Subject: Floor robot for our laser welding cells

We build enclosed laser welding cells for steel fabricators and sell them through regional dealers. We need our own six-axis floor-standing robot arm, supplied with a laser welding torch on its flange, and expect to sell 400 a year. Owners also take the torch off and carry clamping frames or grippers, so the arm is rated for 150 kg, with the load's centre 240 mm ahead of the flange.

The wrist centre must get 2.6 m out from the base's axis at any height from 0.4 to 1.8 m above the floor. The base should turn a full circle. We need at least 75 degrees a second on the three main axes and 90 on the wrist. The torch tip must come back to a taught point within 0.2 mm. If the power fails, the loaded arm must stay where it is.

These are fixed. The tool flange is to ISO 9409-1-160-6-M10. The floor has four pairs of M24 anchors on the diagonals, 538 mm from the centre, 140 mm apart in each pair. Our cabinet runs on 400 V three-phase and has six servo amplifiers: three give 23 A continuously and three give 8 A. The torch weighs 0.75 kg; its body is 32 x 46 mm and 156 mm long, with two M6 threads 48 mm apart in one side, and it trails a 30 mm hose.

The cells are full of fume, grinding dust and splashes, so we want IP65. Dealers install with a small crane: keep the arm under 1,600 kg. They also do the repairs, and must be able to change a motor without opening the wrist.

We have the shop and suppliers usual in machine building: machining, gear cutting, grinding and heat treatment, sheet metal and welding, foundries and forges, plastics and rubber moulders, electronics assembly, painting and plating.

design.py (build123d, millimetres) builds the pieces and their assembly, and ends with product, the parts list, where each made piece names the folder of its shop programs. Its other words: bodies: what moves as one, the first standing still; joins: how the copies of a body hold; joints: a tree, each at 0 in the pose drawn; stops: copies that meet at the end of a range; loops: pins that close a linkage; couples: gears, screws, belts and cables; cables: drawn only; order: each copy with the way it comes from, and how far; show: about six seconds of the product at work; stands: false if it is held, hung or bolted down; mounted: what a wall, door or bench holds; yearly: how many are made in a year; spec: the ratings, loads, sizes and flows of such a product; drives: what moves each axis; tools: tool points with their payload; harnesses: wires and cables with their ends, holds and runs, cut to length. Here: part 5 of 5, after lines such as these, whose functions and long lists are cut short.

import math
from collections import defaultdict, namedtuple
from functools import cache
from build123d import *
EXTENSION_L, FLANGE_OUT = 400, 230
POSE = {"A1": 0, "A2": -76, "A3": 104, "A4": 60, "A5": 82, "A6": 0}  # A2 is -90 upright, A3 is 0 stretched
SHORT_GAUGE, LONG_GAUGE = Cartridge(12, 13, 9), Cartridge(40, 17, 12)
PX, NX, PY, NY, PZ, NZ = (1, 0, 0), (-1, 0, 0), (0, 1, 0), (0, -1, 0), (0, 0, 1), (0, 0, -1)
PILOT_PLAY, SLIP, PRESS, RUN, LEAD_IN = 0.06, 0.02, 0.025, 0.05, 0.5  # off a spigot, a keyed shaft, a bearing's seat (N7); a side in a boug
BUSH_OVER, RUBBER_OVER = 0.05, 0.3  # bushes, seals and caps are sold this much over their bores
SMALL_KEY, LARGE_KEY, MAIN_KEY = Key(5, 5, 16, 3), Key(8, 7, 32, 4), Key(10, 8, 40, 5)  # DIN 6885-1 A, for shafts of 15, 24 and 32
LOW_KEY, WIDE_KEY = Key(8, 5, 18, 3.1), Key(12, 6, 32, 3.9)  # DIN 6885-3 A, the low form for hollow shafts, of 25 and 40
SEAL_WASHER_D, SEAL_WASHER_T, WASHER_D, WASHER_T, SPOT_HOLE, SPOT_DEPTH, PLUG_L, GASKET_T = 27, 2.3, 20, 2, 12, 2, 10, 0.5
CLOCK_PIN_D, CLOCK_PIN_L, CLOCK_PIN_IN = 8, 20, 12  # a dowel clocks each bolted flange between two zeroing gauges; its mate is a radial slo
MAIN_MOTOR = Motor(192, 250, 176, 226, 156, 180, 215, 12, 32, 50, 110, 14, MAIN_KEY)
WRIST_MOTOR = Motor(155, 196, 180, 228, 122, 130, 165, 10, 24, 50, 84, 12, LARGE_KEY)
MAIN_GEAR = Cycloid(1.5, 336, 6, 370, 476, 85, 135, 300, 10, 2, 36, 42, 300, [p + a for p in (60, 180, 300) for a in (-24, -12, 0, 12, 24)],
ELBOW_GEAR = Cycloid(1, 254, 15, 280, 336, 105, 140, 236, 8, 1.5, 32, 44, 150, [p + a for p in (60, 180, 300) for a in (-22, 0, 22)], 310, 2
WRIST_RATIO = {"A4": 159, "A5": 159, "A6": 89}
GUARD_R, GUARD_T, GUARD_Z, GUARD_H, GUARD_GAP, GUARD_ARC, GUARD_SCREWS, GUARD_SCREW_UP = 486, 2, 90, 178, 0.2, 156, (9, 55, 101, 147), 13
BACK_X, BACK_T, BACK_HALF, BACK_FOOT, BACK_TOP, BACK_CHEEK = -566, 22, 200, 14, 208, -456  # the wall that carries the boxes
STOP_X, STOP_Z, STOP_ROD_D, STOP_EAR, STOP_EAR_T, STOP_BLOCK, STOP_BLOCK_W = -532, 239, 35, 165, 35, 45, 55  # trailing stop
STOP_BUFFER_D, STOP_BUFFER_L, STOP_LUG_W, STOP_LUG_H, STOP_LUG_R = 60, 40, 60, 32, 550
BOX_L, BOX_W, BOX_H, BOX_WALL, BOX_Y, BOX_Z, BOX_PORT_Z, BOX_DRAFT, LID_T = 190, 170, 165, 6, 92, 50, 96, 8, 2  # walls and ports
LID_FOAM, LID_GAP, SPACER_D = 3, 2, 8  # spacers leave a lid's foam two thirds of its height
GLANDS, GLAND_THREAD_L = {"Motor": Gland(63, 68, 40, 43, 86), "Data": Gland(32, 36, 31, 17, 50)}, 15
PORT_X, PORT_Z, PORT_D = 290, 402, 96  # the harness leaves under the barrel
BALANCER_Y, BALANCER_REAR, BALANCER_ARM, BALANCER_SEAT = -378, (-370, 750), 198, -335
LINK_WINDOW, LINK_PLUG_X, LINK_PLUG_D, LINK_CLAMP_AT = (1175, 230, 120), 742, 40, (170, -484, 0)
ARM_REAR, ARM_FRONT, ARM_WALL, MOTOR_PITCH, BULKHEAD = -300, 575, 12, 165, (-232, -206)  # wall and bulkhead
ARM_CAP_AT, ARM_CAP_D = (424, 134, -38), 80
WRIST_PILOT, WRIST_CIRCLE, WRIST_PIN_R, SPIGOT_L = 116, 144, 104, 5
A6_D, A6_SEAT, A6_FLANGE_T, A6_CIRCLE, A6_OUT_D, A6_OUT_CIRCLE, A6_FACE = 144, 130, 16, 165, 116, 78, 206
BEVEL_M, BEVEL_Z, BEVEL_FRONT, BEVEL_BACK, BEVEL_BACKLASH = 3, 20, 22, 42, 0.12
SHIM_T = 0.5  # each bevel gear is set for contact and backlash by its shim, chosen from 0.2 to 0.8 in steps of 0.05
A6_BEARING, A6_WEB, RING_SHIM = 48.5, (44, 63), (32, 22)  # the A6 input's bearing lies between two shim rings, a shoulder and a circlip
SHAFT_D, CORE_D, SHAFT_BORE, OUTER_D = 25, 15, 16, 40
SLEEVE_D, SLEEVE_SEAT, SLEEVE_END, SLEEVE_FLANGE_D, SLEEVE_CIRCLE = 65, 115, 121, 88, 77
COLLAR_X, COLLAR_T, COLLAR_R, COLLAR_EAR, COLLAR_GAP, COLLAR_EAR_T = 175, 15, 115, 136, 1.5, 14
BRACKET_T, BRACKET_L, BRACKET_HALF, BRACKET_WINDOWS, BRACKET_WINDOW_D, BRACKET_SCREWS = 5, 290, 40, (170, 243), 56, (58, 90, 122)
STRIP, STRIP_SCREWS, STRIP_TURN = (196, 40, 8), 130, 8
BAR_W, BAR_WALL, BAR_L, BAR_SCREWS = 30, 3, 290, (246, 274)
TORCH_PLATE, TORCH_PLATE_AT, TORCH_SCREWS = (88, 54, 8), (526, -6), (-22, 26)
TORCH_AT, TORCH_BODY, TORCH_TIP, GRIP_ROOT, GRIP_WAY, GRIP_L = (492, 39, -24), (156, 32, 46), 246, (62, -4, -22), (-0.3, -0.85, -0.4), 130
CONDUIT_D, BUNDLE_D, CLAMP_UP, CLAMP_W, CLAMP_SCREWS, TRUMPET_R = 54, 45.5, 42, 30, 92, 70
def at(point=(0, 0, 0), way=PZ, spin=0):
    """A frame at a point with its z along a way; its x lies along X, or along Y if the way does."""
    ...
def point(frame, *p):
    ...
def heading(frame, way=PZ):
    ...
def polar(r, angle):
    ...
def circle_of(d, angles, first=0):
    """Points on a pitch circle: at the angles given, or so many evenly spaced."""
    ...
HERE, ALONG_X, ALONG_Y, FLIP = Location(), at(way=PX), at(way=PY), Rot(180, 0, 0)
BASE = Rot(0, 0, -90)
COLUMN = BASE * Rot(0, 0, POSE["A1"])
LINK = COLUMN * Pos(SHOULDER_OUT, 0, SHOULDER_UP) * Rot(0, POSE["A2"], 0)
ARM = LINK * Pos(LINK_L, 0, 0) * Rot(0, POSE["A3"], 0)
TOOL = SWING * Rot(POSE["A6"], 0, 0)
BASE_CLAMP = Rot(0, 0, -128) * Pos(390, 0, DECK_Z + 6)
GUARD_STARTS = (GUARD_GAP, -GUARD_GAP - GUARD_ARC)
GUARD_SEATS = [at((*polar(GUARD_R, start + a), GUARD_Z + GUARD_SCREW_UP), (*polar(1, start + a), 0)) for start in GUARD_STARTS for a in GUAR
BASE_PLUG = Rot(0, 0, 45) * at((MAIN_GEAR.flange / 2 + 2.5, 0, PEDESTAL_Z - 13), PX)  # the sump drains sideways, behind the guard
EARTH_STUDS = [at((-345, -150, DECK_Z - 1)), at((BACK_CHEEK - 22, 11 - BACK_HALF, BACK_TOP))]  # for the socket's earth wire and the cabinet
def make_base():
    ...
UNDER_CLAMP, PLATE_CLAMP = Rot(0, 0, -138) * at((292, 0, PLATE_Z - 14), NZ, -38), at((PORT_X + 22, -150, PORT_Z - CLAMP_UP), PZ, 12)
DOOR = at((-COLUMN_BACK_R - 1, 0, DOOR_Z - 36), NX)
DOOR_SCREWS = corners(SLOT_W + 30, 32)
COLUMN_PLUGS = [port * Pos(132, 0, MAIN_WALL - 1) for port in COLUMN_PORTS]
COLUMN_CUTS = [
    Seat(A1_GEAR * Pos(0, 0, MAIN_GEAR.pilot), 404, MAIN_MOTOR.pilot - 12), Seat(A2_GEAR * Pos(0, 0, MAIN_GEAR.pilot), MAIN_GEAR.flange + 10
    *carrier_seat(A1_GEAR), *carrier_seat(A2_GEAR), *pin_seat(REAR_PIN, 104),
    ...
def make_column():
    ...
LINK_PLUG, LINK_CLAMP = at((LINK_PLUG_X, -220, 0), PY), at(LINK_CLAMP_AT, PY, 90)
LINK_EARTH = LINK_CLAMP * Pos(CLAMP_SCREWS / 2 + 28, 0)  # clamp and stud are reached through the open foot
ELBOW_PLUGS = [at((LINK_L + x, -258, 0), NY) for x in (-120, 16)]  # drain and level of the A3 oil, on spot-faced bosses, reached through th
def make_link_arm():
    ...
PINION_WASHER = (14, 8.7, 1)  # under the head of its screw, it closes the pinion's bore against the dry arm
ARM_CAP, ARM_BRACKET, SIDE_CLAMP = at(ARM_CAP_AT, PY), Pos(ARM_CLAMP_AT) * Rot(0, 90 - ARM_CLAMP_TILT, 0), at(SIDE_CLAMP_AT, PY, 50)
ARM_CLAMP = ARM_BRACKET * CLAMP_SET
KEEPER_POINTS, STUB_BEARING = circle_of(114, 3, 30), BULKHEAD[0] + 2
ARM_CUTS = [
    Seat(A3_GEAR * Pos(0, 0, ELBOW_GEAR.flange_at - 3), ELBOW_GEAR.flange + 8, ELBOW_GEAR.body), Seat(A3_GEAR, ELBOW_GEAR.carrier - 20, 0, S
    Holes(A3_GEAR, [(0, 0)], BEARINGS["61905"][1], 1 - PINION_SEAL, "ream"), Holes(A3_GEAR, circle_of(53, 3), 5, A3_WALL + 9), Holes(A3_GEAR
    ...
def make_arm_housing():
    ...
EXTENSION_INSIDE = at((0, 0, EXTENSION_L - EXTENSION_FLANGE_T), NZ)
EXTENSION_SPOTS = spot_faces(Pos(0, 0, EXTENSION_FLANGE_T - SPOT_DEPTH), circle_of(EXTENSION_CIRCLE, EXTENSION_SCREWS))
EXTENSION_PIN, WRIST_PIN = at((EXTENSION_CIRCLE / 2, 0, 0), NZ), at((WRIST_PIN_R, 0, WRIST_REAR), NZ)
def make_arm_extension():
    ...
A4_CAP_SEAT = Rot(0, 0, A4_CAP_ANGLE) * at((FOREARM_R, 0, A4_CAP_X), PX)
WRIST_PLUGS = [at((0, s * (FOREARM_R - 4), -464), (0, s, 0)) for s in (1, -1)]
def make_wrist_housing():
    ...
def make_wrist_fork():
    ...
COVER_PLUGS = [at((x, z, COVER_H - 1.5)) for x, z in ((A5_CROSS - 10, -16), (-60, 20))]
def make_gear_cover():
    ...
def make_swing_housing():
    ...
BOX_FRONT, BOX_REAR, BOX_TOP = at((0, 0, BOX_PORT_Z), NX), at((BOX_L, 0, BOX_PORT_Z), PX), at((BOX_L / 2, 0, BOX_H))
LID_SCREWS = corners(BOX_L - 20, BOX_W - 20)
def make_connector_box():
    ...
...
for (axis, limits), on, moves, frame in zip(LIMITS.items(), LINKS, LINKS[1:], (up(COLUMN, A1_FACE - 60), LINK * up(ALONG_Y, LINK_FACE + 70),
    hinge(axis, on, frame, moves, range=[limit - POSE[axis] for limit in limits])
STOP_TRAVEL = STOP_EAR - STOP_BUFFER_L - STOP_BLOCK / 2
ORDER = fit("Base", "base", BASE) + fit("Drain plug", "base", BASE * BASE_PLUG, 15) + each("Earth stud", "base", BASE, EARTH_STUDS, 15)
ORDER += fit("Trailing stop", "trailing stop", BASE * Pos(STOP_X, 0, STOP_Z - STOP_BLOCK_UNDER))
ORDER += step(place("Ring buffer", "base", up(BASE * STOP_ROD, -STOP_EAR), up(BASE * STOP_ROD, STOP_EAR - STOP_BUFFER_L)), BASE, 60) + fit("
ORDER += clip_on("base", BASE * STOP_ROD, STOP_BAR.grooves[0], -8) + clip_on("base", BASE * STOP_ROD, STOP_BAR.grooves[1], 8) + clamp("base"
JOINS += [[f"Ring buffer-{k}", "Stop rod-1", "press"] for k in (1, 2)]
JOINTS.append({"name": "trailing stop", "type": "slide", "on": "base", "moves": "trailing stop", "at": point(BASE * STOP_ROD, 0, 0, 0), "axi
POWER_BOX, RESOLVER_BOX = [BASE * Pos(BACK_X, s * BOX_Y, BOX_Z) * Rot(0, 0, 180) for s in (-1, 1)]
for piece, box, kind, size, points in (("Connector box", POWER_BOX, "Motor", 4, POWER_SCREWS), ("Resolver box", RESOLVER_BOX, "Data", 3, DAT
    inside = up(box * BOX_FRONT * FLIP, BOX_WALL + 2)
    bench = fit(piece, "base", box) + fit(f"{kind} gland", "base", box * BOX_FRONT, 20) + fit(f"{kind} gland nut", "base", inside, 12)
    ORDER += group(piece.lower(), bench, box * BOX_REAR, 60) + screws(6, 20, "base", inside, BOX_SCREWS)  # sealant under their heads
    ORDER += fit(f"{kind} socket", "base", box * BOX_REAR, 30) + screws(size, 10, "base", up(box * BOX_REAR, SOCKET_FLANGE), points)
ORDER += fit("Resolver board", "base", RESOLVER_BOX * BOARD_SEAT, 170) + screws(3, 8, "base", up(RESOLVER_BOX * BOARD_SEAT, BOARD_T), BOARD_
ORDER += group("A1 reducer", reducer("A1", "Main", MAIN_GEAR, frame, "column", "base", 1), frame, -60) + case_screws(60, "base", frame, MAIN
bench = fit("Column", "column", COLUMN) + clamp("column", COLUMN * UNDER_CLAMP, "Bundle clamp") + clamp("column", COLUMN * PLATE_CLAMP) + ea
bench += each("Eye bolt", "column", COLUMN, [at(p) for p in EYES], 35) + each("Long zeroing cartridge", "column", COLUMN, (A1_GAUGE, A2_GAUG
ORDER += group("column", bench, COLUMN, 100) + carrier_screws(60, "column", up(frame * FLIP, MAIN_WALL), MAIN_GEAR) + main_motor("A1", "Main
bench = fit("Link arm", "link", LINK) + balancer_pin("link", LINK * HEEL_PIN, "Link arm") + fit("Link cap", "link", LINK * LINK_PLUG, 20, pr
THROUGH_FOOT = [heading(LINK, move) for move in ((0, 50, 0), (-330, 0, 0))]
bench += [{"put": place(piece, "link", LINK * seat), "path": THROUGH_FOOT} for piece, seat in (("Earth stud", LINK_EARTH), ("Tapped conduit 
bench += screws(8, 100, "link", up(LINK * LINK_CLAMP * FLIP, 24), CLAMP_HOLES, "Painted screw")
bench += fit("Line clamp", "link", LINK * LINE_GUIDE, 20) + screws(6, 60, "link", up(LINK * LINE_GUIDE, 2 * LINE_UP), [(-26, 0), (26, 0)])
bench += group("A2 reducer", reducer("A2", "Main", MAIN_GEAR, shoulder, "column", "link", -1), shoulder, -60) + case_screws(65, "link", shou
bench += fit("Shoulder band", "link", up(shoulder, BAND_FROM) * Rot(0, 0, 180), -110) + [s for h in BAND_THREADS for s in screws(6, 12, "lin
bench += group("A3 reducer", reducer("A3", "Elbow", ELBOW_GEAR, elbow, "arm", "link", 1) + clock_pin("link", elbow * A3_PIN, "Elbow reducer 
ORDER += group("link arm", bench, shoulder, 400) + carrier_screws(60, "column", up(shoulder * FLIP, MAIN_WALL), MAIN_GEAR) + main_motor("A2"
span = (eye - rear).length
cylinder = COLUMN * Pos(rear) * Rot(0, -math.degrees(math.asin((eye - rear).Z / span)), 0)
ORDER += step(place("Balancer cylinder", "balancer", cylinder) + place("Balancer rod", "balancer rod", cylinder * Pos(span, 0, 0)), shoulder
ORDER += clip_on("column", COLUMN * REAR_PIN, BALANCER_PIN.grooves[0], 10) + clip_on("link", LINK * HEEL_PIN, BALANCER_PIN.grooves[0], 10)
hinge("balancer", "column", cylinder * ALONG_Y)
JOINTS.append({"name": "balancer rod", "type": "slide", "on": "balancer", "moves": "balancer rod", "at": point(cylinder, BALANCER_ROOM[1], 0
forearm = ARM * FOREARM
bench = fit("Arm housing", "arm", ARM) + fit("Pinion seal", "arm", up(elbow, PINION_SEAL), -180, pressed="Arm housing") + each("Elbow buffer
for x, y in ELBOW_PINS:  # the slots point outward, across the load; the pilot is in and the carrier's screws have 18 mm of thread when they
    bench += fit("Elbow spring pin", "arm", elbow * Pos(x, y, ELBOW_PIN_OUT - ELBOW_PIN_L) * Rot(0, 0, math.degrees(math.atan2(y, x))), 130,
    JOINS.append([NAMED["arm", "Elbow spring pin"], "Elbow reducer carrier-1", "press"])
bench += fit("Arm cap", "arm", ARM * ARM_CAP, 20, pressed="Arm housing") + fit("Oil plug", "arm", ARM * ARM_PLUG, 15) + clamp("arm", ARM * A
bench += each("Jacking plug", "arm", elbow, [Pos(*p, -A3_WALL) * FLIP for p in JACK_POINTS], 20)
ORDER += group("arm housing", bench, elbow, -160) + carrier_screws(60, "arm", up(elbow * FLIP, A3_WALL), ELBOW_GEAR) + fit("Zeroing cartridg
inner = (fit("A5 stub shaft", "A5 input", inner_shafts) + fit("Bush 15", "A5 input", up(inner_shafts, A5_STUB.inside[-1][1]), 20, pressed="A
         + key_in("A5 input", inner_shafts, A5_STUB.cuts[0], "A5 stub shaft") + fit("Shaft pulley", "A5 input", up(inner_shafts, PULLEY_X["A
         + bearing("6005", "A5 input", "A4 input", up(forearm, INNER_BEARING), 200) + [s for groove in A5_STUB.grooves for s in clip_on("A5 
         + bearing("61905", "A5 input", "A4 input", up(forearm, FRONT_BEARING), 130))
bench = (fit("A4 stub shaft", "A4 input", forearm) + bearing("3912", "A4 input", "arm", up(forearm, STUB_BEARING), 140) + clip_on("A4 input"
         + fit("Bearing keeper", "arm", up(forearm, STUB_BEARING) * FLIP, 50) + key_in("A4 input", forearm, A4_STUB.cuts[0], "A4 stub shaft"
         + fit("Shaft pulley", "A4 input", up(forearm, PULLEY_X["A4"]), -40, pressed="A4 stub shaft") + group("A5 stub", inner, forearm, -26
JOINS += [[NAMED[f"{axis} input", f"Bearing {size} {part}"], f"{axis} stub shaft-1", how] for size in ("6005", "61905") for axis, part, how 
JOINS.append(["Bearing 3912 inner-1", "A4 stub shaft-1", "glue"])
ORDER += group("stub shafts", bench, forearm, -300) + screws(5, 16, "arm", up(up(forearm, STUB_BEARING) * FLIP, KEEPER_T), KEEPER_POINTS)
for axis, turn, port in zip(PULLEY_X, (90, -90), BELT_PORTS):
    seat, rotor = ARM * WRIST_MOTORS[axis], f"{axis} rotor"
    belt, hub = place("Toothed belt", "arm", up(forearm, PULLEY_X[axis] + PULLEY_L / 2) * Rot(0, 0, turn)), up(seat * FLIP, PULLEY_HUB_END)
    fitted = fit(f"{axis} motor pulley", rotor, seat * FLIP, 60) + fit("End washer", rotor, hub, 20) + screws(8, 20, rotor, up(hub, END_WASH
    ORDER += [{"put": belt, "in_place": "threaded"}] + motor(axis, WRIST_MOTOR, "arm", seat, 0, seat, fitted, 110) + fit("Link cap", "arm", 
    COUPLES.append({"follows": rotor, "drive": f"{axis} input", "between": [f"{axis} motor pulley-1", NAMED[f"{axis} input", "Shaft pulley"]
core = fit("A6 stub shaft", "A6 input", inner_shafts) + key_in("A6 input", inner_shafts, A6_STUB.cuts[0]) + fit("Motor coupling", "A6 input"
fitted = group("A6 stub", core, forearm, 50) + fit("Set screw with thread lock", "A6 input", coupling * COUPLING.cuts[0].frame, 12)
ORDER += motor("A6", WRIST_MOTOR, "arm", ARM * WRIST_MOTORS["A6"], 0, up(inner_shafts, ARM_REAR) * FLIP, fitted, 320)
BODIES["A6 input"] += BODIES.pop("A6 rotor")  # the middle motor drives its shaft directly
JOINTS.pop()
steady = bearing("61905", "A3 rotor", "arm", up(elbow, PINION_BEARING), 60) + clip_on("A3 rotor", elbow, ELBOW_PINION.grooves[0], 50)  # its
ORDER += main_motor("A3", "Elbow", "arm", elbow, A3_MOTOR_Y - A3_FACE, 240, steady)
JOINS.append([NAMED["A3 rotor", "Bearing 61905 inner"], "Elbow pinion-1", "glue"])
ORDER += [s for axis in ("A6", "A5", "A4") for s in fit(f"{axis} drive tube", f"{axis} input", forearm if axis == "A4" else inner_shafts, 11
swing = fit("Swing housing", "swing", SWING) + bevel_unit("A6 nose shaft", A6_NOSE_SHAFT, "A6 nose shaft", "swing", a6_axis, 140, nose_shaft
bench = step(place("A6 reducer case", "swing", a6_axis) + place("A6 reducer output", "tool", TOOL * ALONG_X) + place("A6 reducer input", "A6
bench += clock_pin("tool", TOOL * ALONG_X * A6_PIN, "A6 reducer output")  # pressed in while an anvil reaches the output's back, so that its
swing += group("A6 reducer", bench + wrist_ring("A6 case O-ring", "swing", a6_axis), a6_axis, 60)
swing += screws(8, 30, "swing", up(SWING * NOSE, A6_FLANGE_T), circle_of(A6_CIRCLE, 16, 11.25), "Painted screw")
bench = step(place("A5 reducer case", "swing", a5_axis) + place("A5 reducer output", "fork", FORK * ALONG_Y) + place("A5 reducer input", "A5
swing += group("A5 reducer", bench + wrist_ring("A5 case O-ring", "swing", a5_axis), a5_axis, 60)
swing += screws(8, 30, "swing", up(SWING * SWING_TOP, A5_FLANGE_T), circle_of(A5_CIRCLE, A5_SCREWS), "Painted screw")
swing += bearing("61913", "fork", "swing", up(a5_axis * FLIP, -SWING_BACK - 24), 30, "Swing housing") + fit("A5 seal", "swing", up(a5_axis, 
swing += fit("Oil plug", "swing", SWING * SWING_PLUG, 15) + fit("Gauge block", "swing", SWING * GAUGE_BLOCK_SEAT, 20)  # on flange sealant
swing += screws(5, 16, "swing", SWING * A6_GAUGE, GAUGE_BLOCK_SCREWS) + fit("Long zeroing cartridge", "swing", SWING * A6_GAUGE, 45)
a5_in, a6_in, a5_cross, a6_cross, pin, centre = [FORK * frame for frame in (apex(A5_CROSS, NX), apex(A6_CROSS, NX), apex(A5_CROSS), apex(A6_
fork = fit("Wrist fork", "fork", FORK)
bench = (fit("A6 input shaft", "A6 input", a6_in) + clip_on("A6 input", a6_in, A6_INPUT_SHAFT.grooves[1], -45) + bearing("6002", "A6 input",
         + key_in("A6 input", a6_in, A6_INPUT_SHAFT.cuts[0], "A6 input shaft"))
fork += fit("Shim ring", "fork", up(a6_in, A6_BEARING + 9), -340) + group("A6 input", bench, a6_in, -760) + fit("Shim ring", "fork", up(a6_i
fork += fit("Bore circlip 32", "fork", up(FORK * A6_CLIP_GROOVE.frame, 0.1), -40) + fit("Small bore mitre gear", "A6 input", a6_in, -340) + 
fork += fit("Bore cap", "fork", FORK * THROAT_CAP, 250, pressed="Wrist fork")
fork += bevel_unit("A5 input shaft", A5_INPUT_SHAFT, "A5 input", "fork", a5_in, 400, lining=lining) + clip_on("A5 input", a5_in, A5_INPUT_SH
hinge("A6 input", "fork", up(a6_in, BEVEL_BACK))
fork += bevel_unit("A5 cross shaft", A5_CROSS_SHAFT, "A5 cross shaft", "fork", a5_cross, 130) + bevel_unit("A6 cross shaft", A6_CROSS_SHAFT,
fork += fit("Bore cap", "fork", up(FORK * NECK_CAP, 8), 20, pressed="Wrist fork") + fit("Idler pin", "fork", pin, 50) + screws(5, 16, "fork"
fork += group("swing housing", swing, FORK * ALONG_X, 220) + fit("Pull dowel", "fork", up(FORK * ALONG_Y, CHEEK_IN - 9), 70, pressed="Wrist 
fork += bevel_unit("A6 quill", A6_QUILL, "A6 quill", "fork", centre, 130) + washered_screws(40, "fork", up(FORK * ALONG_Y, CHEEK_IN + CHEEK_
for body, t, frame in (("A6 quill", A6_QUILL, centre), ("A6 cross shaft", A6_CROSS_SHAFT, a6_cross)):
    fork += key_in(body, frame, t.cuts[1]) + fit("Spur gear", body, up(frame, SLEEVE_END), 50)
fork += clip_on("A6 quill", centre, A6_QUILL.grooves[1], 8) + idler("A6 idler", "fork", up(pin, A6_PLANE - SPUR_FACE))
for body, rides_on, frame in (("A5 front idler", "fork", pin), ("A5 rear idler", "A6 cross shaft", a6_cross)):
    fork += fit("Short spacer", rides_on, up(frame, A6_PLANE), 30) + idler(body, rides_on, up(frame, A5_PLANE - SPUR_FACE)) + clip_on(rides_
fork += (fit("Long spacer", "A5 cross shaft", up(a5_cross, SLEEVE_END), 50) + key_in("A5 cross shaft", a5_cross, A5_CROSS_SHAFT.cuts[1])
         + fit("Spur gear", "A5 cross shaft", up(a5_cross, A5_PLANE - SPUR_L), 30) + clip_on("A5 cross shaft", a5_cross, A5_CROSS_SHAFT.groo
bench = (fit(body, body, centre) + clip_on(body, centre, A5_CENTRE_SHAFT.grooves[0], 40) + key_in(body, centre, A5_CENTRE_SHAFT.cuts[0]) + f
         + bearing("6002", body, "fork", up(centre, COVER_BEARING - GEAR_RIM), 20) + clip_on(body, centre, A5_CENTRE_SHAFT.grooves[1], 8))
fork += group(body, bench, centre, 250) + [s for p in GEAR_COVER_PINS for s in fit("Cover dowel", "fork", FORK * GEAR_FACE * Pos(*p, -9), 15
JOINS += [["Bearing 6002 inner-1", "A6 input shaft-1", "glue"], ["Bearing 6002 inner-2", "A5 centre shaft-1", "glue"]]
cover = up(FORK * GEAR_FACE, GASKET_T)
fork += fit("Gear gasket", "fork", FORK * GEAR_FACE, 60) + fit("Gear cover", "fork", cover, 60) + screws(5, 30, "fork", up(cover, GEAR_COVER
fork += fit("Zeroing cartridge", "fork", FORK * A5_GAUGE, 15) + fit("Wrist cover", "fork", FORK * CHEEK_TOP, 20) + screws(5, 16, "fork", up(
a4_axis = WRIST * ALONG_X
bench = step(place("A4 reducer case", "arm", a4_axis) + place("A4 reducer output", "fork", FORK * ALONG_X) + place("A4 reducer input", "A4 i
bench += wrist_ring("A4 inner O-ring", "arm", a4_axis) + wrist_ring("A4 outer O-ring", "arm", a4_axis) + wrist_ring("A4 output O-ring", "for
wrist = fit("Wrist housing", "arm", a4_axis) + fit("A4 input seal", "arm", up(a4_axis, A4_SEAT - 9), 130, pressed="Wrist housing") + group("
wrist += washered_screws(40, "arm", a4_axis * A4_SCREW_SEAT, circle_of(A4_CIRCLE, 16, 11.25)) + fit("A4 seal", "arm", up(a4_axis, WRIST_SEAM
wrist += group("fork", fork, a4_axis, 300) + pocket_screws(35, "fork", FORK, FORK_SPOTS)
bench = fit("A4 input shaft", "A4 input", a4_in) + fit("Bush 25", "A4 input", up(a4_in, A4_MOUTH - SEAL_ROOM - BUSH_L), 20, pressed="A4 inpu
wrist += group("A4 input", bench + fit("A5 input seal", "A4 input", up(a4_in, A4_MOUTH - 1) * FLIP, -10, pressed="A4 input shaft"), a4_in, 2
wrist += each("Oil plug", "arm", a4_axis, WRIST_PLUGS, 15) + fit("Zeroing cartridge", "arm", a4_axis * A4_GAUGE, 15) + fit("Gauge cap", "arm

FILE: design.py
wrist += fit("Cap sleeve", "arm", a4_axis * A4_CAP_SEAT, 30) + screws(6, 25, "arm", up(a4_axis * A4_CAP_SEAT, GAUGE_CAP_SEAT), [(0, 0)], "Button screw")
extension = up(forearm, ARM_FRONT)
wrist += clock_pin("arm", a4_axis * WRIST_PIN, "Wrist housing") + fit("Arm extension", "arm", extension, -160) + washered_screws(45, "arm", extension * EXTENSION_INSIDE, circle_of(WRIST_CIRCLE, 16))
wrist += clock_pin("arm", extension * EXTENSION_PIN, "Arm extension")
ORDER += group("wrist", wrist, forearm, 450) + pocket_screws(45, "arm", extension, EXTENSION_SPOTS)  # each motor's brake is let off, so that its spline can find its tube

couple("A4 input", "A4", -WRIST_RATIO["A4"], "A4 reducer input-1", "A4 reducer output-1", unit=True)
couple("A5 centre shaft", "A5", -WRIST_RATIO["A5"] - 1, "A5 reducer input-1", "A5 reducer case-1", unit=True)
couple("A6 nose shaft", "A6", -WRIST_RATIO["A6"], "A6 reducer input-1", "A6 reducer output-1", unit=True)
hinge("A4 input", "arm", up(forearm, STUB_BEARING))
hinge("A5 centre shaft", "fork", centre)

# The controller also turns the A5 and A6 motors by each move of A4, and the A6 motor by each move of A5. The couples give each axis's own share only
for train in ([("A5 centre shaft", "Last gear"), ("A5 front idler", "Idler gear"), ("A5 rear idler", "Idler gear"), ("A5 cross shaft", "Spur gear")], [("A5 cross shaft", "Mitre gear"), ("A5 input", "Mitre gear")],
              [("A6 nose shaft", "Mitre gear"), ("A6 quill", "Mitre gear")], [("A6 quill", "Spur gear"), ("A6 idler", "Idler gear"), ("A6 cross shaft", "Spur gear")], [("A6 cross shaft", "Mitre gear"), ("A6 input", "Small bore mitre gear")]):
    for driver, follower in zip(train, train[1:]):
        couple(follower[0], driver[0], -1, NAMED[follower], NAMED[driver])

# ---------------------------------------------------------------- flange, torch, and the covers over the harness
flange, holder = TOOL * ALONG_X, TOOL * Rot(STRIP_TURN, 0, 0)
ORDER += fit("Tool flange", "tool", flange, 50) + screws(10, 20, "tool", up(flange, A6_FACE + FLANGE_GRIP), A6_OUT_POINTS)
halves = [up(flange, COLLAR_X) * Rot(0, 0, a) for a in (180, 0)]
ORDER += [s for half in halves for s in fit("Collar half", "tool", half, 110, half * ALONG_Y)] + [s for half in halves for s in screws(6, 30, "tool", half * COLLAR_SCREW, [(0, 0)])]
JOINS += [[f"Collar half-{k}", "Tool flange-1", "clamp"] for k in (1, 2)]
# Collar and bracket belong to the torch. While they are fitted, the controller keeps A5 within 105 degrees; the range listed is the bare flange's
ORDER += fit("Cable bracket", "tool", up(halves[0], COLLAR_T), 60) + screws(6, 16, "tool", up(halves[0], COLLAR_T + BRACKET_T), COLLAR_POINTS)
ORDER += group("adapter", fit("Adapter disc", "tool", up(flange, FLANGE_OUT)) + fit("Dowel", "tool", flange * Pos(*FLANGE_PIN[0], FLANGE_OUT - 7), -20, pressed="Adapter disc"), flange, 30)
ORDER += screws(10, 20, "tool", up(flange, FLANGE_OUT + ADAPTER_GRIP), FLANGE_POINTS)
bar, torch_plate, TORCH = up(holder * ALONG_X, BAR_FOOT), holder * at((TORCH_PLATE_AT[0], BAR_W / 2, TORCH_PLATE_AT[1]), PY), holder * Pos(TORCH_AT)
ORDER += group("torch bar", fit("Bar foot", "tool", up(bar, -STRIP[2])) + fit("Torch bar", "tool", bar, 20), bar, 30) + screws(8, 20, "tool", bar, STRIP_POINTS)
JOINS.append(["Torch bar-1", "Bar foot-1", "weld"])  # a fillet all round
bench = step(place("Torch", "tool", TORCH) + place("Torch nozzle", "tool", TORCH), TORCH, 50) + fit("Torch plate", "tool", torch_plate, -20) + screws(6, 16, "tool", torch_plate * FLIP, [(x, -y) for x, y in TORCH_POINTS])
ORDER += group("torch", bench, bar, 90) + screws(6, 10, "tool", bar * at((BAR_W / 2 - BAR_WALL, 0, 0), NX), [(0, -z) for z in BAR_SCREWS])
ORDER += fit("Slot cover", "column", COLUMN * DOOR * Rot(0, 0, 180), 80) + screws(6, 12, "column", up(COLUMN * DOOR, SHEET_T), DOOR_SCREWS, "Button screw")
ORDER += [{"put": place("Earth nut", "base", *[up(BASE * seat, EARTH_COLLAR + 1.5) for seat in EARTH_STUDS]), "path": [heading(BASE, move) for move in ((0, 0, 28), (0, -420, 0))]}]  # each on its ring terminal
ORDER += [{"put": place("Earth nut", "link", up(LINK * LINK_EARTH, EARTH_COLLAR + 1.5)), "path": THROUGH_FOOT}]
ORDER += [s for start in GUARD_STARTS for s in fit("Cable guard", "base", up(BASE, GUARD_Z) * Rot(0, 0, start), 200, BASE * Rot(0, 0, start + GUARD_ARC / 2) * ALONG_X)]
ORDER += [s for seat in GUARD_SEATS for s in screws(6, 12, "base", up(BASE * seat, GUARD_T), [(0, 0)], "Button screw")]
for rim in (POWER_BOX * BOX_TOP, RESOLVER_BOX * BOX_TOP):
    ORDER += fit("Lid gasket", "base", rim, 30) + step(place("Lid spacer", "base", *[rim * Pos(*p) for p in LID_SCREWS]), rim, 10)
    JOINS.append([NAMED["base", "Lid gasket"], "Connector box-1" if len(PLACES["Lid gasket"]) == 1 else "Resolver box-1", "glue"])  # self-adhesive
    ORDER += fit("Box lid", "base", up(rim, LID_GAP), 30) + screws(5, 12, "base", up(rim, LID_GAP + LID_T), LID_SCREWS, "Button screw")


# ================================================================ wiring
# The cabinet is left out. Its rails end at the base's two sockets:
#   motor socket: a three-phase servo amplifier for each axis (400 V; 23 A at standstill, 56 A peak for A1 to A3; 8 A, 16 A peak for A4 to A6), and the brake
#     rail (24 V, 1.2 A a main brake, 0.8 A a wrist brake). The cabinet's two-channel stop circuit cuts both, and the brakes close by their springs.
#     The cores bear the currents of all six rated torques at once; the reducers of A3 and of the wrist reach their ratings at 18 A and 7.3 A.
#   data socket: 24 V, 0.3 A and RS-485 for the resolver board, whose sockets J1 to J6 feed and read each motor's resolver and temperature sensor.
#   earth: the motor socket's housing bonds its box, and a wire each the base and the link arm; column and arm are bonded through their motors' earth cores
#     and bare seats, the lids through their steel spacers. Each screen ends in its box's metal gland and in the shell of its motor's plug.
#   The torch takes light, gas and its trigger line from the laser's own cabinet.
def way(frame, *points):
    return [list(point(frame, *p)) for p in points]


def end(copy, frame, by, **more):
    return {"on": copy, "by": by, "at": point(frame, 0, 0, 0), "out": heading(frame), **more}


def hold(frame, p, along, **more):
    return {"at": point(frame, *p), "along": heading(frame, tuple(Vector(along).normalized())), **more}


def conduit(*via):
    return {"via": list(via), "cover": "conduit 41"}


def braided(*via):
    return {"via": list(via), "cover": "braid"}


def sleeved(*via):
    return {"via": list(via), "cover": "sleeve"}


ENDS = {"motors": end("Connector box-1", up(POWER_BOX * BOX_REAR * FLIP, SOCKET_IN), "heavy-duty 38", drawn="Motor socket-1", fitted_in_place=True, amps=40, mm2=10),
        "link earth": {"on": "Earth stud-3", "by": "ring M6", "at": point(LINK * LINK_EARTH, 0, 0, EARTH_COLLAR), "out": heading(LINK, PX), "row": heading(LINK, PY)},
        "earth": {"on": "Earth stud-1", "by": "ring M6", "at": point(BASE * EARTH_STUDS[0], 0, 0, EARTH_COLLAR), "out": heading(BASE, (0.6, -0.8, 0)), "row": PZ}}
# Each motor has one jacketed servo cable, of three phases, earth and a screened pair for the brake; its plug seals and grips that jacket, and takes the screen.
SERVO_CABLES = {"A1": (10, 18, 23), "A2": (10, 18, 23), "A3": (6, 15.5, 18), **dict.fromkeys(WRIST_RATIO, (1.5, 10.2, 7.3))}  # mm2, diameter, amps
CABLES, WIRES = [], [["PE", f"motors.{pin}", f"{stud}.1", "6 mm2 green-yellow flex 600 V"] for pin, stud in ((37, "earth"), (38, "link earth"))]
for k, axis in enumerate(POSE):
    m, frame = MOTORS[axis]
    power, resolver = [frame * mouth for mouth in motor_sockets(m)]
    ENDS.update({f"{axis} power": end(DRIVEN_BY[axis][0], power, "M40 6" if m is MAIN_MOTOR else "M23 6", keyed="by the length of its lead"), f"{axis} resolver": end(DRIVEN_BY[axis][0], resolver, "M23 12", keyed="by the length of its lead"),
                 f"J{k + 1}": {"board": "Resolver board-1", "ref": f"J{k + 1}", "keyed": "by a numbered sleeve"}})
    (mm2, d, amps), brake = SERVO_CABLES[axis], 1.2 if m is MAIN_MOTOR else 0.8
    cores = (("U", "brown", amps), ("V", "black", amps), ("PE", "green-yellow", 0), ("BRAKE+", "red 0.75 mm2", brake), ("BRAKE-", "blue 0.75 mm2", brake), ("W", "grey", amps))
    CABLES.append({"kind": f"4x{mm2}+2x0.75 screened robot cable", "d": d, "from": "motors", "to": f"{axis} power",
                   "cores": [[f"{axis} {net}", str(6 * k + pin), str(pin), *rest] for pin, (net, *rest) in enumerate(cores, 1)]})
    pairs = ((f"SIN{k + 1}+", f"SIN{k + 1}-", "white", "brown"), (f"COS{k + 1}+", f"COS{k + 1}-", "green", "yellow"), (f"TEMP{k + 1}", "GND", "grey", "pink"), ("REF+", "REF-", "red", "blue"))
    cores = [[pair[n], str(pin + 4 * n), str(pin + 4 * n), pair[n + 2], 0.05] for pin, pair in enumerate(pairs, 1) for n in (0, 1)]
    CABLES.append({"kind": "4x2x0.14 screened robot cable", "from": f"J{k + 1}", "to": f"{axis} resolver", "cores": cores})
HOLDS = {name: hold(frame, (0, 0, CLAMP_UP), PY, by=copy) for name, frame, copy in (
    ("base", BASE * BASE_CLAMP, "Bundle clamp-1"), ("under", COLUMN * UNDER_CLAMP, "Bundle clamp-2"), ("plate", COLUMN * PLATE_CLAMP, "Conduit clamp-1"),
    ("link", LINK * LINK_CLAMP, "Tapped conduit clamp-1"), ("arm", ARM * ARM_CLAMP, "Conduit clamp-2"), ("side", ARM * SIDE_CLAMP, "Conduit clamp-3"))}
HOLDS.update({"port": hold(BASE, (BACK_X - 22, BOX_Y, BOX_Z + BOX_PORT_Z), PX), "base fork": hold(BASE, (-324, -234, 136), (0.72, -0.7, 0)),
              "A1 fork": hold(COLUMN, (-215, 215, 390), (1, 0.2, 0)), "A2 fork": hold(COLUMN, (20, 215, 385), PX), "arm fork": hold(ARM, (-205, 134, 78), (-0.75, 0, -0.66))})
HOLDS.update({f"{kind.lower()} gland": hold(box * BOX_FRONT, (0, 0, g.height - 9), PZ, by=f"{kind} gland-1") for (kind, g), box in zip(GLANDS.items(), (POWER_BOX, RESOLVER_BOX))})
RUNS = [{"via": ["motors", 206, "motor gland"], "cover": "ties"}, braided("motor gland", 264, *way(BASE, (-440, -120, 142)), "base fork"), ["base fork", 130, *way(BASE, (-300, -235, 112)), "earth"], ["port", 44, "data gland"],
        *[[f"J{k}", length, "port"] for k, length in enumerate((105, 105, 135, 160, 160, 145), 1)],
        braided("data gland", 458, *way(BASE, (-470, 85, 144), (-405, 0, 136), (-390, -130, 134)), "base fork"), braided("base fork", 113, "base"),
        sleeved("base", 2060, *way(BASE, *[(*polar(r, a), z) for r, a, z in ((413, -95, 128), (436, -52, 120), (430, -10, 122), (338, 22, 191), (228, -14, 254), (214, -66, 256), (245, -115, 264))]), "under"),  # it rolls on the deck, in grease
        braided("under", 565, *way(COLUMN, (-312, -100, 272), (-300, 20, 335), (-295, 130, 385)), "A1 fork"), braided("A1 fork", 238, "A2 fork"),
        conduit("A2 fork", 554, *way(COLUMN, (170, 185, 392), (270, 80, 402), (PORT_X, -30, PORT_Z)), "plate"),
        conduit("plate", 830, *way(COLUMN, (360, -300, 385), (400, -440, 385), (400, -500, 480), (380, -450, 640)), "link"),
        conduit("link", 1640, *way(LINK, (500, -405, 30), (850, -335, 60), (1070, -325, 50), (1200, -378, 5)), *way(ARM, (120, -398, 45), (245, -320, 58)), "arm"),
        conduit("arm", 775, *way(ARM, (310, -75, 108), (325, 15, 135), (285, 115, 138), (190, 162, 145), (80, 158, 168), (-60, 138, 172)), "side"), conduit("side", 55, "arm fork"),
        ["link", 150, *way(LINK * LINK_EARTH, (-30, -70, 20)), "link earth"],
        braided("A1 fork", 288, *way(COLUMN, (-130, 235, 450), (-120, 180, 538)), "A1 power"), ["A1 fork", 350, *way(COLUMN, (-120, 215, 460), (-120, 170, 580)), "A1 resolver"],
        braided("A2 fork", 420, *way(COLUMN, (170, 215, 430), (228, 200, 530)), "A2 power"), ["A2 fork", 420, *way(COLUMN, (170, 235, 430), (228, 232, 530)), "A2 resolver"],
        braided("arm fork", 535, *way(ARM, (-255, 170, -40), (-225, 215, -160), (-150, 242, -175)), "A3 power"), ["arm fork", 440, *way(ARM, (-245, 185, -30), (-215, 250, -140), (-150, 285, -160)), "A3 resolver"],
        braided("arm fork", 230, *way(ARM, (-290, 125, 52)), "A4 power"), ["arm fork", 240, *way(ARM, (-280, 135, 72)), "A4 resolver"],
        braided("arm fork", 430, *way(ARM, (-285, 125, -100), (-335, 110, -220)), "A5 power"), ["arm fork", 385, *way(ARM, (-295, 140, -90), (-345, 115, -180)), "A5 resolver"],
        braided("arm fork", 280, "A6 power"), ["arm fork", 255, "A6 resolver"]]
HARNESSES = [
    {"name": "Cable set", "after": "A4 drive tube-1", "ends": ENDS, "holds": HOLDS, "runs": RUNS, "cables": CABLES, "wires": WIRES},
    {"name": "Data lead", "after": "Screw M3x8-1", "runs": [{"via": ["data", 165, "J7"], "cover": "twisted"}],
     "ends": {"data": end("Resolver box-1", up(RESOLVER_BOX * BOX_REAR * FLIP, SOCKET_IN), "M23 12", drawn="Data socket-1", fitted_in_place=True), "J7": {"board": "Resolver board-1", "ref": "J7"}},
     "wires": [[net, f"data.{pin}", f"J7.{pin}", f"AWG22 {colour}", amps] for pin, (net, colour, amps) in enumerate((("+24V", "red", 0.3), ("GND", "black", 0.3), ("BUS_A", "white", 0.03), ("BUS_B", "blue", 0.03)), 1)]}]

# The torch is bought with its sleeved line. It is no part of the arm's wiring: it lies over the elbow and hangs free to the bracket at the flange.
# While it is fitted, the controller keeps A1 and A4 to A6 within the line's slack. The cable ties that hold it at elbow and bracket are left off
LINE = [(body, Vector(point(frame, *p))) for body, frame, points in (
    ("base", BASE, [(-760, -530, 16), (-480, -575, 18), (-200, -590, 170)]), ("column", COLUMN, [(200, -580, 660)]),
    ("link", LINK, [(380, -544, 0), (480, -544, 0), (580, -544, 0), (1055, -425, -150)]), ("arm", ARM, [(335, -250, 64), (340, -150, 160), (340, -5, 186), (370, 180, 176)]),
    ("arm", COLUMN, [(1030, 232, 1830), (1110, 262, 1580), (1220, 298, 1330), (1310, 308, 1155), (1400, 285, 1050), (1490, 220, 1020), (1570, 190, 1070)]),
    ("tool", COLUMN, [(1640, 168, 1184), (1640, 132, 1130), (1620, 118, 1020), (1590, 132, 875), (1570, 215, 790)])) for p in points]
LINE += [("tool", Vector(point(TORCH * GRIP, 0, 0, GRIP_L + z))) for z in (110, 0)]
TORCH_LINE = {"d": LINE_D - 4, "finish": "black fabric",
              "through": [[body, list(p), list(((b - p).normalized() if b != p else Vector()) + ((p - a).normalized() if a != p else Vector()))]
                          for (_, a), (body, p), (_, b) in zip(LINE[:1] + LINE, LINE, LINE[1:] + LINE[-1:])]}


def copies(piece, shape):
    return [frame * shape for frame in PLACES[piece]]


if __name__ == "__main__":
    assembly = Compound(children=[
        *copies("Base", make_base()),  # Base
        *copies("Drain plug", make_drain_plug()),  # Drain plug
        *copies("Earth stud", make_earth_stud()),  # Earth stud
        *copies("Trailing stop", make_trailing_stop()),  # Trailing stop
        *copies("Ring buffer", ring(STOP_BUFFER_D, STOP_ROD_D - 1, 0, STOP_BUFFER_L)),  # Ring buffer
        *copies("Stop rod", make_stop_rod()),  # Stop rod
        *copies("Circlip 35", circlip(35)),  # Circlip 35
        *copies("Bundle clamp", conduit_clamp(BUNDLE_D, trumpet=True)),  # Bundle clamp
        *copies("Screw M8x90", cap_screw(8, 90)),  # Screw M8x90
        *copies("Connector box", make_connector_box()),  # Connector box
        *copies("Motor gland", gland("Motor")),  # Motor gland
        *copies("Motor gland nut", gland_nut("Motor")),  # Motor gland nut
        *copies("Screw M6x20", cap_screw(6, 20)),  # Screw M6x20
        *copies("Motor socket", make_motor_socket()),  # Motor socket
        *copies("Screw M4x10", cap_screw(4, 10)),  # Screw M4x10
        *copies("Resolver box", make_resolver_box()),  # Resolver box
        *copies("Data gland", gland("Data")),  # Data gland
        *copies("Data gland nut", gland_nut("Data")),  # Data gland nut
        *copies("Data socket", make_data_socket()),  # Data socket
        *copies("Screw M3x10", cap_screw(3, 10)),  # Screw M3x10
        *copies("Resolver board", make_resolver_board()),  # Resolver board
        *copies("Screw M3x8", cap_screw(3, 8)),  # Screw M3x8
        *copies("Main reducer carrier", reducer_carrier(MAIN_GEAR)),  # Main reducer carrier
        *copies("Main reducer case", reducer_case(MAIN_GEAR)),  # Main reducer case
        *copies("Main reducer crank", reducer_crank(MAIN_GEAR)),  # Main reducer crank
        *copies("Main reducer first disc", reducer_disc(MAIN_GEAR, 1)),  # Main reducer first disc
        *copies("Main reducer second disc", reducer_disc(MAIN_GEAR, -1)),  # Main reducer second disc
        *copies("Main carrier O-ring", o_ring("Main carrier O-ring")),  # Main carrier O-ring
        *copies("Main case O-ring", o_ring("Main case O-ring")),  # Main case O-ring
        *copies("Screw M16x65", cap_screw(16, 65)),  # Screw M16x65
        *copies("Column", make_column()),  # Column
        *copies("Conduit clamp", conduit_clamp(CONDUIT_D)),  # Conduit clamp
        *copies("Shoulder buffer", buffer("Shoulder buffer")),  # Shoulder buffer
        *copies("Oil plug", make_oil_plug()),  # Oil plug
        *copies("Eye bolt", make_eye_bolt()),  # Eye bolt
        *copies("Long zeroing cartridge", zeroing_cartridge(LONG_GAUGE)),  # Long zeroing cartridge
        *copies("Balancer pin", make_balancer_pin()),  # Balancer pin
        *copies("Screw M16x150", cap_screw(16, 150)),  # Screw M16x150
        *copies("Sealing washer", ring(SEAL_WASHER_D, 16.2, 0, SEAL_WASHER_T)),  # Sealing washer
        *copies("Screw M16x60", cap_screw(16, 60)),  # Screw M16x60
        *copies("Main pinion", make_main_pinion()),  # Main pinion
        *copies("Screw M8x60 with thread lock", cap_screw(8, 60)),  # Screw M8x60 with thread lock
        *copies("Set screw with thread lock", make_set_screw()),  # Set screw with thread lock
        *copies("Main motor", motor_case(MAIN_MOTOR)),  # Main motor
        *copies("Main brake", motor_brake(MAIN_MOTOR)),  # Main brake
        *copies("Main resolver", motor_resolver(MAIN_MOTOR)),  # Main resolver
        *copies("Main rotor", motor_rotor(MAIN_MOTOR)),  # Main rotor
        *copies("Motor O-ring", o_ring("Motor O-ring")),  # Motor O-ring
        *copies("Main key", parallel_key(MAIN_KEY)),  # Main key
        *copies("Screw M12x35", cap_screw(12, 35)),  # Screw M12x35
        *copies("Link arm", make_link_arm()),  # Link arm
        *copies("Link cap", sealing_cap(LINK_PLUG_D, 10, 48)),  # Link cap
        *copies("Tapped conduit clamp", conduit_clamp(CONDUIT_D, tapped=True)),  # Tapped conduit clamp
        *copies("Painted screw M8x100", cap_screw(8, 100)),  # Painted screw M8x100
        *copies("Line clamp", make_line_clamp()),  # Line clamp
        *copies("Screw M6x60", cap_screw(6, 60)),  # Screw M6x60

        *copies("Shoulder band", make_shoulder_band()),  # Shoulder band
        *copies("Button screw M6x12 with thread lock", button_screw(6, 12)),  # Button screw M6x12 with thread lock
        *copies("Elbow reducer carrier", reducer_carrier(ELBOW_GEAR)),  # Elbow reducer carrier
        *copies("Elbow reducer case", reducer_case(ELBOW_GEAR)),  # Elbow reducer case
        *copies("Elbow reducer crank", reducer_crank(ELBOW_GEAR)),  # Elbow reducer crank
        *copies("Elbow reducer first disc", reducer_disc(ELBOW_GEAR, 1)),  # Elbow reducer first disc
        *copies("Elbow reducer second disc", reducer_disc(ELBOW_GEAR, -1)),  # Elbow reducer second disc
        *copies("Elbow carrier O-ring", o_ring("Elbow carrier O-ring")),  # Elbow carrier O-ring
        *copies("Elbow case O-ring", o_ring("Elbow case O-ring")),  # Elbow case O-ring
        *copies("Clocking dowel", ring(CLOCK_PIN_D, 0, 0, CLOCK_PIN_L)),  # Clocking dowel
        *copies("Screw M12x45", cap_screw(12, 45)),  # Screw M12x45
        *copies("Balancer cylinder", make_balancer_cylinder()),  # Balancer cylinder
        *copies("Balancer rod", make_balancer_rod()),  # Balancer rod
        *copies("Circlip 50", circlip(50)),  # Circlip 50
        *copies("Arm housing", make_arm_housing()),  # Arm housing
        *copies("Pinion seal", lip_seal(*SEALS["Pinion seal"])),  # Pinion seal
        *copies("Elbow buffer", buffer("Elbow buffer")),  # Elbow buffer
        *copies("Elbow spring pin", make_elbow_spring_pin()),  # Elbow spring pin
        *copies("Arm cap", sealing_cap(ARM_CAP_D, 12, 100)),  # Arm cap
        *copies("Clamp plate", make_clamp_plate()),  # Clamp plate
        *copies("Jacking plug", make_drain_plug()),  # Jacking plug
        *copies("A5 stub shaft", make_a5_stub_shaft()),  # A5 stub shaft
        *copies("Bush 15", ring(BUSHES[15] + BUSH_OVER, 15 + RUN, 0, BUSH_L)),  # Bush 15
        *copies("Circlip 25", circlip(25)),  # Circlip 25
        *copies("Bearing 61905 inner", bearing_ring("61905", True)),  # Bearing 61905 inner
        *copies("Bearing 61905 outer", bearing_ring("61905", False)),  # Bearing 61905 outer
        *copies("Low key", parallel_key(LOW_KEY)),  # Low key
        *copies("Large key", parallel_key(LARGE_KEY)),  # Large key
        *copies("Shaft pulley", make_shaft_pulley()),  # Shaft pulley
        *copies("A6 stub shaft", make_a6_stub_shaft()),  # A6 stub shaft
        *copies("Small key", parallel_key(SMALL_KEY)),  # Small key
        *copies("Motor coupling", make_motor_coupling()),  # Motor coupling
        *copies("A4 stub shaft", make_a4_stub_shaft()),  # A4 stub shaft
        *copies("Bush 25", ring(BUSHES[25] + BUSH_OVER, 25 + RUN, 0, BUSH_L)),  # Bush 25
        *copies("Bearing 3912 inner", bearing_ring("3912", True)),  # Bearing 3912 inner
        *copies("Bearing 3912 outer", bearing_ring("3912", False)),  # Bearing 3912 outer
        *copies("Circlip 60", circlip(60)),  # Circlip 60
        *copies("Bearing keeper", make_bearing_keeper()),  # Bearing keeper
        *copies("Circlip 15", circlip(15)),  # Circlip 15
        *copies("Screw M5x16 with thread lock", cap_screw(5, 16)),  # Screw M5x16 with thread lock
        *copies("Toothed belt", make_toothed_belt()),  # Toothed belt
        *copies("A4 motor pulley", motor_pulley("A4")),  # A4 motor pulley
        *copies("End washer", ring(*END_WASHER[:2], 0, END_WASHER[2])),  # End washer
        *copies("Washer M10", ring(WASHER_D, 10.5, 0, WASHER_T)),  # Washer M10
        *copies("Wrist motor", motor_case(WRIST_MOTOR)),  # Wrist motor
        *copies("Wrist brake", motor_brake(WRIST_MOTOR)),  # Wrist brake
        *copies("Wrist resolver", motor_resolver(WRIST_MOTOR)),  # Wrist resolver
        *copies("Wrist rotor", motor_rotor(WRIST_MOTOR)),  # Wrist rotor
        *copies("Screw M10x30", cap_screw(10, 30)),  # Screw M10x30
        *copies("A5 motor pulley", motor_pulley("A5")),  # A5 motor pulley
        *copies("Elbow pinion", make_elbow_pinion()),  # Elbow pinion
        *copies("Sealing washer M8", ring(*PINION_WASHER[:2], 0, PINION_WASHER[2])),  # Sealing washer M8
        *copies("Screw M8x160 with thread lock", cap_screw(8, 160)),  # Screw M8x160 with thread lock
        *copies("A6 drive tube", make_a6_drive_tube()),  # A6 drive tube
        *copies("A5 drive tube", make_a5_drive_tube()),  # A5 drive tube
        *copies("A4 drive tube", make_a4_drive_tube()),  # A4 drive tube
        *copies("Swing housing", make_swing_housing()),  # Swing housing
        *copies("Bearing sleeve", make_bearing_sleeve()),  # Bearing sleeve
        *copies("Sleeve shim", make_sleeve_shim()),  # Sleeve shim
        *copies("Bearing 6005 inner", bearing_ring("6005", True)),  # Bearing 6005 inner
        *copies("Bearing 6005 outer", bearing_ring("6005", False)),  # Bearing 6005 outer
        *copies("A6 nose shaft", make_a6_nose_shaft()),  # A6 nose shaft
        *copies("Mitre gear", mitre_gear(SHAFT_D, 32, BEVEL_BACK)),  # Mitre gear
        *copies("Sleeve O-ring", o_ring("Sleeve O-ring")),  # Sleeve O-ring
        *copies("A6 reducer case", make_a6_reducer_case()),  # A6 reducer case
        *copies("A6 reducer output", make_a6_reducer_output()),  # A6 reducer output
        *copies("A6 reducer input", make_a6_reducer_input()),  # A6 reducer input
        *copies("A6 case O-ring", o_ring("A6 case O-ring")),  # A6 case O-ring
        *copies("Painted screw M8x30", cap_screw(8, 30)),  # Painted screw M8x30
        *copies("A5 reducer case", make_a5_reducer_case()),  # A5 reducer case
        *copies("A5 reducer output", make_a5_reducer_output()),  # A5 reducer output
        *copies("A5 reducer input", make_a5_reducer_input()),  # A5 reducer input
        *copies("A5 case O-ring", o_ring("A5 case O-ring")),  # A5 case O-ring
        *copies("Bearing 61913 inner", bearing_ring("61913", True)),  # Bearing 61913 inner
        *copies("Bearing 61913 outer", bearing_ring("61913", False)),  # Bearing 61913 outer
        *copies("A5 seal", lip_seal(*SEALS["A5 seal"])),  # A5 seal
        *copies("Gauge block", make_gauge_block()),  # Gauge block
        *copies("Wrist fork", make_wrist_fork()),  # Wrist fork
        *copies("A6 input shaft", make_a6_input_shaft()),  # A6 input shaft
        *copies("Bearing 6002 inner", bearing_ring("6002", True)),  # Bearing 6002 inner
        *copies("Bearing 6002 outer", bearing_ring("6002", False)),  # Bearing 6002 outer
        *copies("Shim ring", ring(*RING_SHIM, 0, SHIM_T)),  # Shim ring
        *copies("Bore circlip 32", make_bore_circlip()),  # Bore circlip 32
        *copies("Small bore mitre gear", mitre_gear(CORE_D, 20, A6_BEARING)),  # Small bore mitre gear
        *copies("Bore cap", sealing_cap(SLEEVE_D, 8)),  # Bore cap
        *copies("A5 input shaft", make_a5_input_shaft()),  # A5 input shaft
        *copies("A6 input seal", lip_seal(*SEALS["A6 input seal"])),  # A6 input seal
        *copies("A5 cross shaft", make_a5_cross_shaft()),  # A5 cross shaft
        *copies("A6 cross shaft", make_a6_cross_shaft()),  # A6 cross shaft
        *copies("Idler pin", make_idler_pin()),  # Idler pin
        *copies("Wrist buffer", buffer("Wrist buffer")),  # Wrist buffer
        *copies("Pull dowel", make_pull_dowel()),  # Pull dowel
        *copies("Zeroing cartridge", zeroing_cartridge(SHORT_GAUGE)),  # Zeroing cartridge
        *copies("A6 quill", make_a6_quill()),  # A6 quill
        *copies("Screw M10x40", cap_screw(10, 40)),  # Screw M10x40
        *copies("Spur gear", make_spur_gear()),  # Spur gear
        *copies("Idler gear", make_idler_gear()),  # Idler gear
        *copies("Short spacer", make_short_spacer()),  # Short spacer
        *copies("Long spacer", make_long_spacer()),  # Long spacer
        *copies("A5 centre shaft", make_a5_centre_shaft()),  # A5 centre shaft
        *copies("Last gear", make_last_gear()),  # Last gear
        *copies("Cover dowel", ring(6, 0, 0, 16)),  # Cover dowel
        *copies("Gear gasket", make_gear_gasket()),  # Gear gasket
        *copies("Gear cover", make_gear_cover()),  # Gear cover
        *copies("Painted screw M5x30", cap_screw(5, 30)),  # Painted screw M5x30
        *copies("Wrist cover", make_wrist_cover()),  # Wrist cover
        *copies("Button screw M5x16", button_screw(5, 16)),  # Button screw M5x16
        *copies("A4 reducer case", make_a4_reducer_case()),  # A4 reducer case
        *copies("A4 reducer output", make_a4_reducer_output()),  # A4 reducer output
        *copies("A4 reducer input", make_a4_reducer_input()),  # A4 reducer input
        *copies("A4 inner O-ring", o_ring("A4 inner O-ring")),  # A4 inner O-ring
        *copies("A4 outer O-ring", o_ring("A4 outer O-ring")),  # A4 outer O-ring
        *copies("A4 output O-ring", o_ring("A4 output O-ring")),  # A4 output O-ring
        *copies("Wrist housing", make_wrist_housing()),  # Wrist housing
        *copies("A4 input seal", lip_seal(*SEALS["A4 input seal"])),  # A4 input seal
        *copies("A4 seal", lip_seal(*SEALS["A4 seal"])),  # A4 seal
        *copies("Painted screw M10x35", cap_screw(10, 35)),  # Painted screw M10x35
        *copies("A4 input shaft", make_a4_input_shaft()),  # A4 input shaft
        *copies("Wide key", parallel_key(WIDE_KEY)),  # Wide key
        *copies("A5 input seal", lip_seal(*SEALS["A5 input seal"])),  # A5 input seal
        *copies("Gauge cap", make_gauge_cap()),  # Gauge cap
        *copies("Cap sleeve", ring(SPACER_D, 6.4, 0, GAUGE_CAP_SEAT)),  # Cap sleeve
        *copies("Button screw M6x25", button_screw(6, 25)),  # Button screw M6x25
        *copies("Arm extension", make_arm_extension()),  # Arm extension
        *copies("Screw M10x45", cap_screw(10, 45)),  # Screw M10x45
        *copies("Painted screw M10x45", cap_screw(10, 45)),  # Painted screw M10x45
        *copies("Tool flange", make_tool_flange()),  # Tool flange
        *copies("Screw M10x20 with thread lock", cap_screw(10, 20)),  # Screw M10x20 with thread lock
        *copies("Collar half", make_collar_half()),  # Collar half
        *copies("Screw M6x30", cap_screw(6, 30)),  # Screw M6x30
        *copies("Cable bracket", make_cable_bracket()),  # Cable bracket
        *copies("Screw M6x16 with thread lock", cap_screw(6, 16)),  # Screw M6x16 with thread lock
        *copies("Adapter disc", make_adapter_disc()),  # Adapter disc
        *copies("Dowel", ring(10, 0, 0, 20)),  # Dowel
        *copies("Bar foot", make_bar_foot()),  # Bar foot
        *copies("Torch bar", make_torch_bar()),  # Torch bar
        *copies("Screw M8x20 with thread lock", cap_screw(8, 20)),  # Screw M8x20 with thread lock
        *copies("Torch", make_torch()),  # Torch
        *copies("Torch nozzle", make_torch_nozzle()),  # Torch nozzle
        *copies("Torch plate", make_torch_plate()),  # Torch plate
        *copies("Screw M6x10 with thread lock", cap_screw(6, 10)),  # Screw M6x10 with thread lock
        *copies("Slot cover", make_slot_cover()),  # Slot cover
        *copies("Earth nut", make_earth_nut()),  # Earth nut
        *copies("Cable guard", make_cable_guard()),  # Cable guard
        *copies("Lid gasket", make_lid_gasket()),  # Lid gasket
        *copies("Lid spacer", ring(SPACER_D, 5.3, 0, LID_GAP)),  # Lid spacer
        *copies("Box lid", make_box_lid()),  # Box lid
        *copies("Button screw M5x12 with thread lock", button_screw(5, 12)),  # Button screw M5x12 with thread lock
    ])

# N m without end (holding, or moving slowly) and peak, degrees a second: the motor through its ratio and losses, or the reducer's rating where that is less
RATINGS = {"A1": (6000, 14000, 86), "A2": (6300, 15000, 84), "A3": (4900, 9000, 84), "A4": (1450, 2500, 100), "A5": (1350, 2300, 110), "A6": (750, 1300, 184)}
PAYLOAD, PAYLOAD_OUT, BALANCER_PULL = 150, 240, 34400
# Each oil room from its filling plug to its drain; the swing housing has one plug, which is turned up to fill and down to drain.
OIL_WAYS = [(COLUMN * COLUMN_PLUGS[0], BASE * BASE_PLUG), *[[frame * plug for plug in plugs] for frame, plugs in ((COLUMN, COLUMN_PLUGS[1:]), (LINK, ELBOW_PLUGS[::-1]), (a4_axis, WRIST_PLUGS), (cover, COVER_PLUGS))]]

product = {
    "name": "Six-axis industrial robot arm, 150 kg, with laser welding torch",
    "yearly": 400,
    "pieces": PIECES, "bodies": dict(BODIES), "joins": JOINS, "joints": JOINTS, "couples": COUPLES, "order": ORDER, "harnesses": HARNESSES, "cables": [TORCH_LINE],
    "loops": [{"between": ["balancer rod", "link"], "at": point(LINK, 0, BALANCER_Y, BALANCER_ARM), "axis": heading(LINK, PY)}],
    "stops": [{"joint": "trailing stop", "at": s * STOP_TRAVEL, "between": ["Trailing stop-1", f"Ring buffer-{k}"]} for s, k in ((-1, 1), (1, 2))],
    "drives": [{"joint": axis, "by": DRIVEN_BY[axis], "rated": rated, "peak": peak, "speed": speed, "brake": True, **({"with": "A4"} if axis in ("A5", "A6") else {})} for axis, (rated, peak, speed) in RATINGS.items()],
    "tools": [{"on": "Tool flange-1", "at": point(TOOL, FLANGE_OUT, 0, 0), "payload_kg": PAYLOAD}],
    "stands": False, "mounted": ["Base-1"],  # on eight M24 floor anchors, which belong to the site
    "spec": {"grams": 1450000,
             "volts": 400, "watts": 24600, "ip": 65, "mates": [["Tool flange-1", "PCD 160"]],
             "loads": [{"on": "Tool flange-1", "newtons": round(9.81 * PAYLOAD), "way": NZ, "at": point(TOOL, FLANGE_OUT + PAYLOAD_OUT, 0, 0)},
                       *[{"on": f"Balancer pin-{k}", "newtons": BALANCER_PULL, "way": heading(cylinder, pull), "at": point(cylinder, x, 0, 0)} for k, pull, x in ((1, PX, 0), (2, NX, span))]],
             "flows": [{"of": "oil", "bar": 0.3, "in": point(fill, 0, 0, -PLUG_L - 2), "out": point(drain, 0, 0, -PLUG_L - 2)} for fill, drain in OIL_WAYS]},
    "show": [{"move": {"A1": 6, "A2": 2, "A3": -3, "A5": -8}, "seconds": 1.2},
             {"move": {"A1": 25, "A2": -42, "A3": 8, "A4": -45, "A5": -30, "A6": 40}, "seconds": 1.2},
             {"move": {"A1": 60, "A2": 33, "A3": -42, "A4": -55, "A5": -15, "A6": 60}, "seconds": 1.6},
             {"move": {"A1": 52, "A2": 33, "A3": -42, "A4": -62, "A5": -15, "A6": 30}, "seconds": 1.2},
             {"move": dict.fromkeys(POSE, 0), "seconds": 1.6}]}
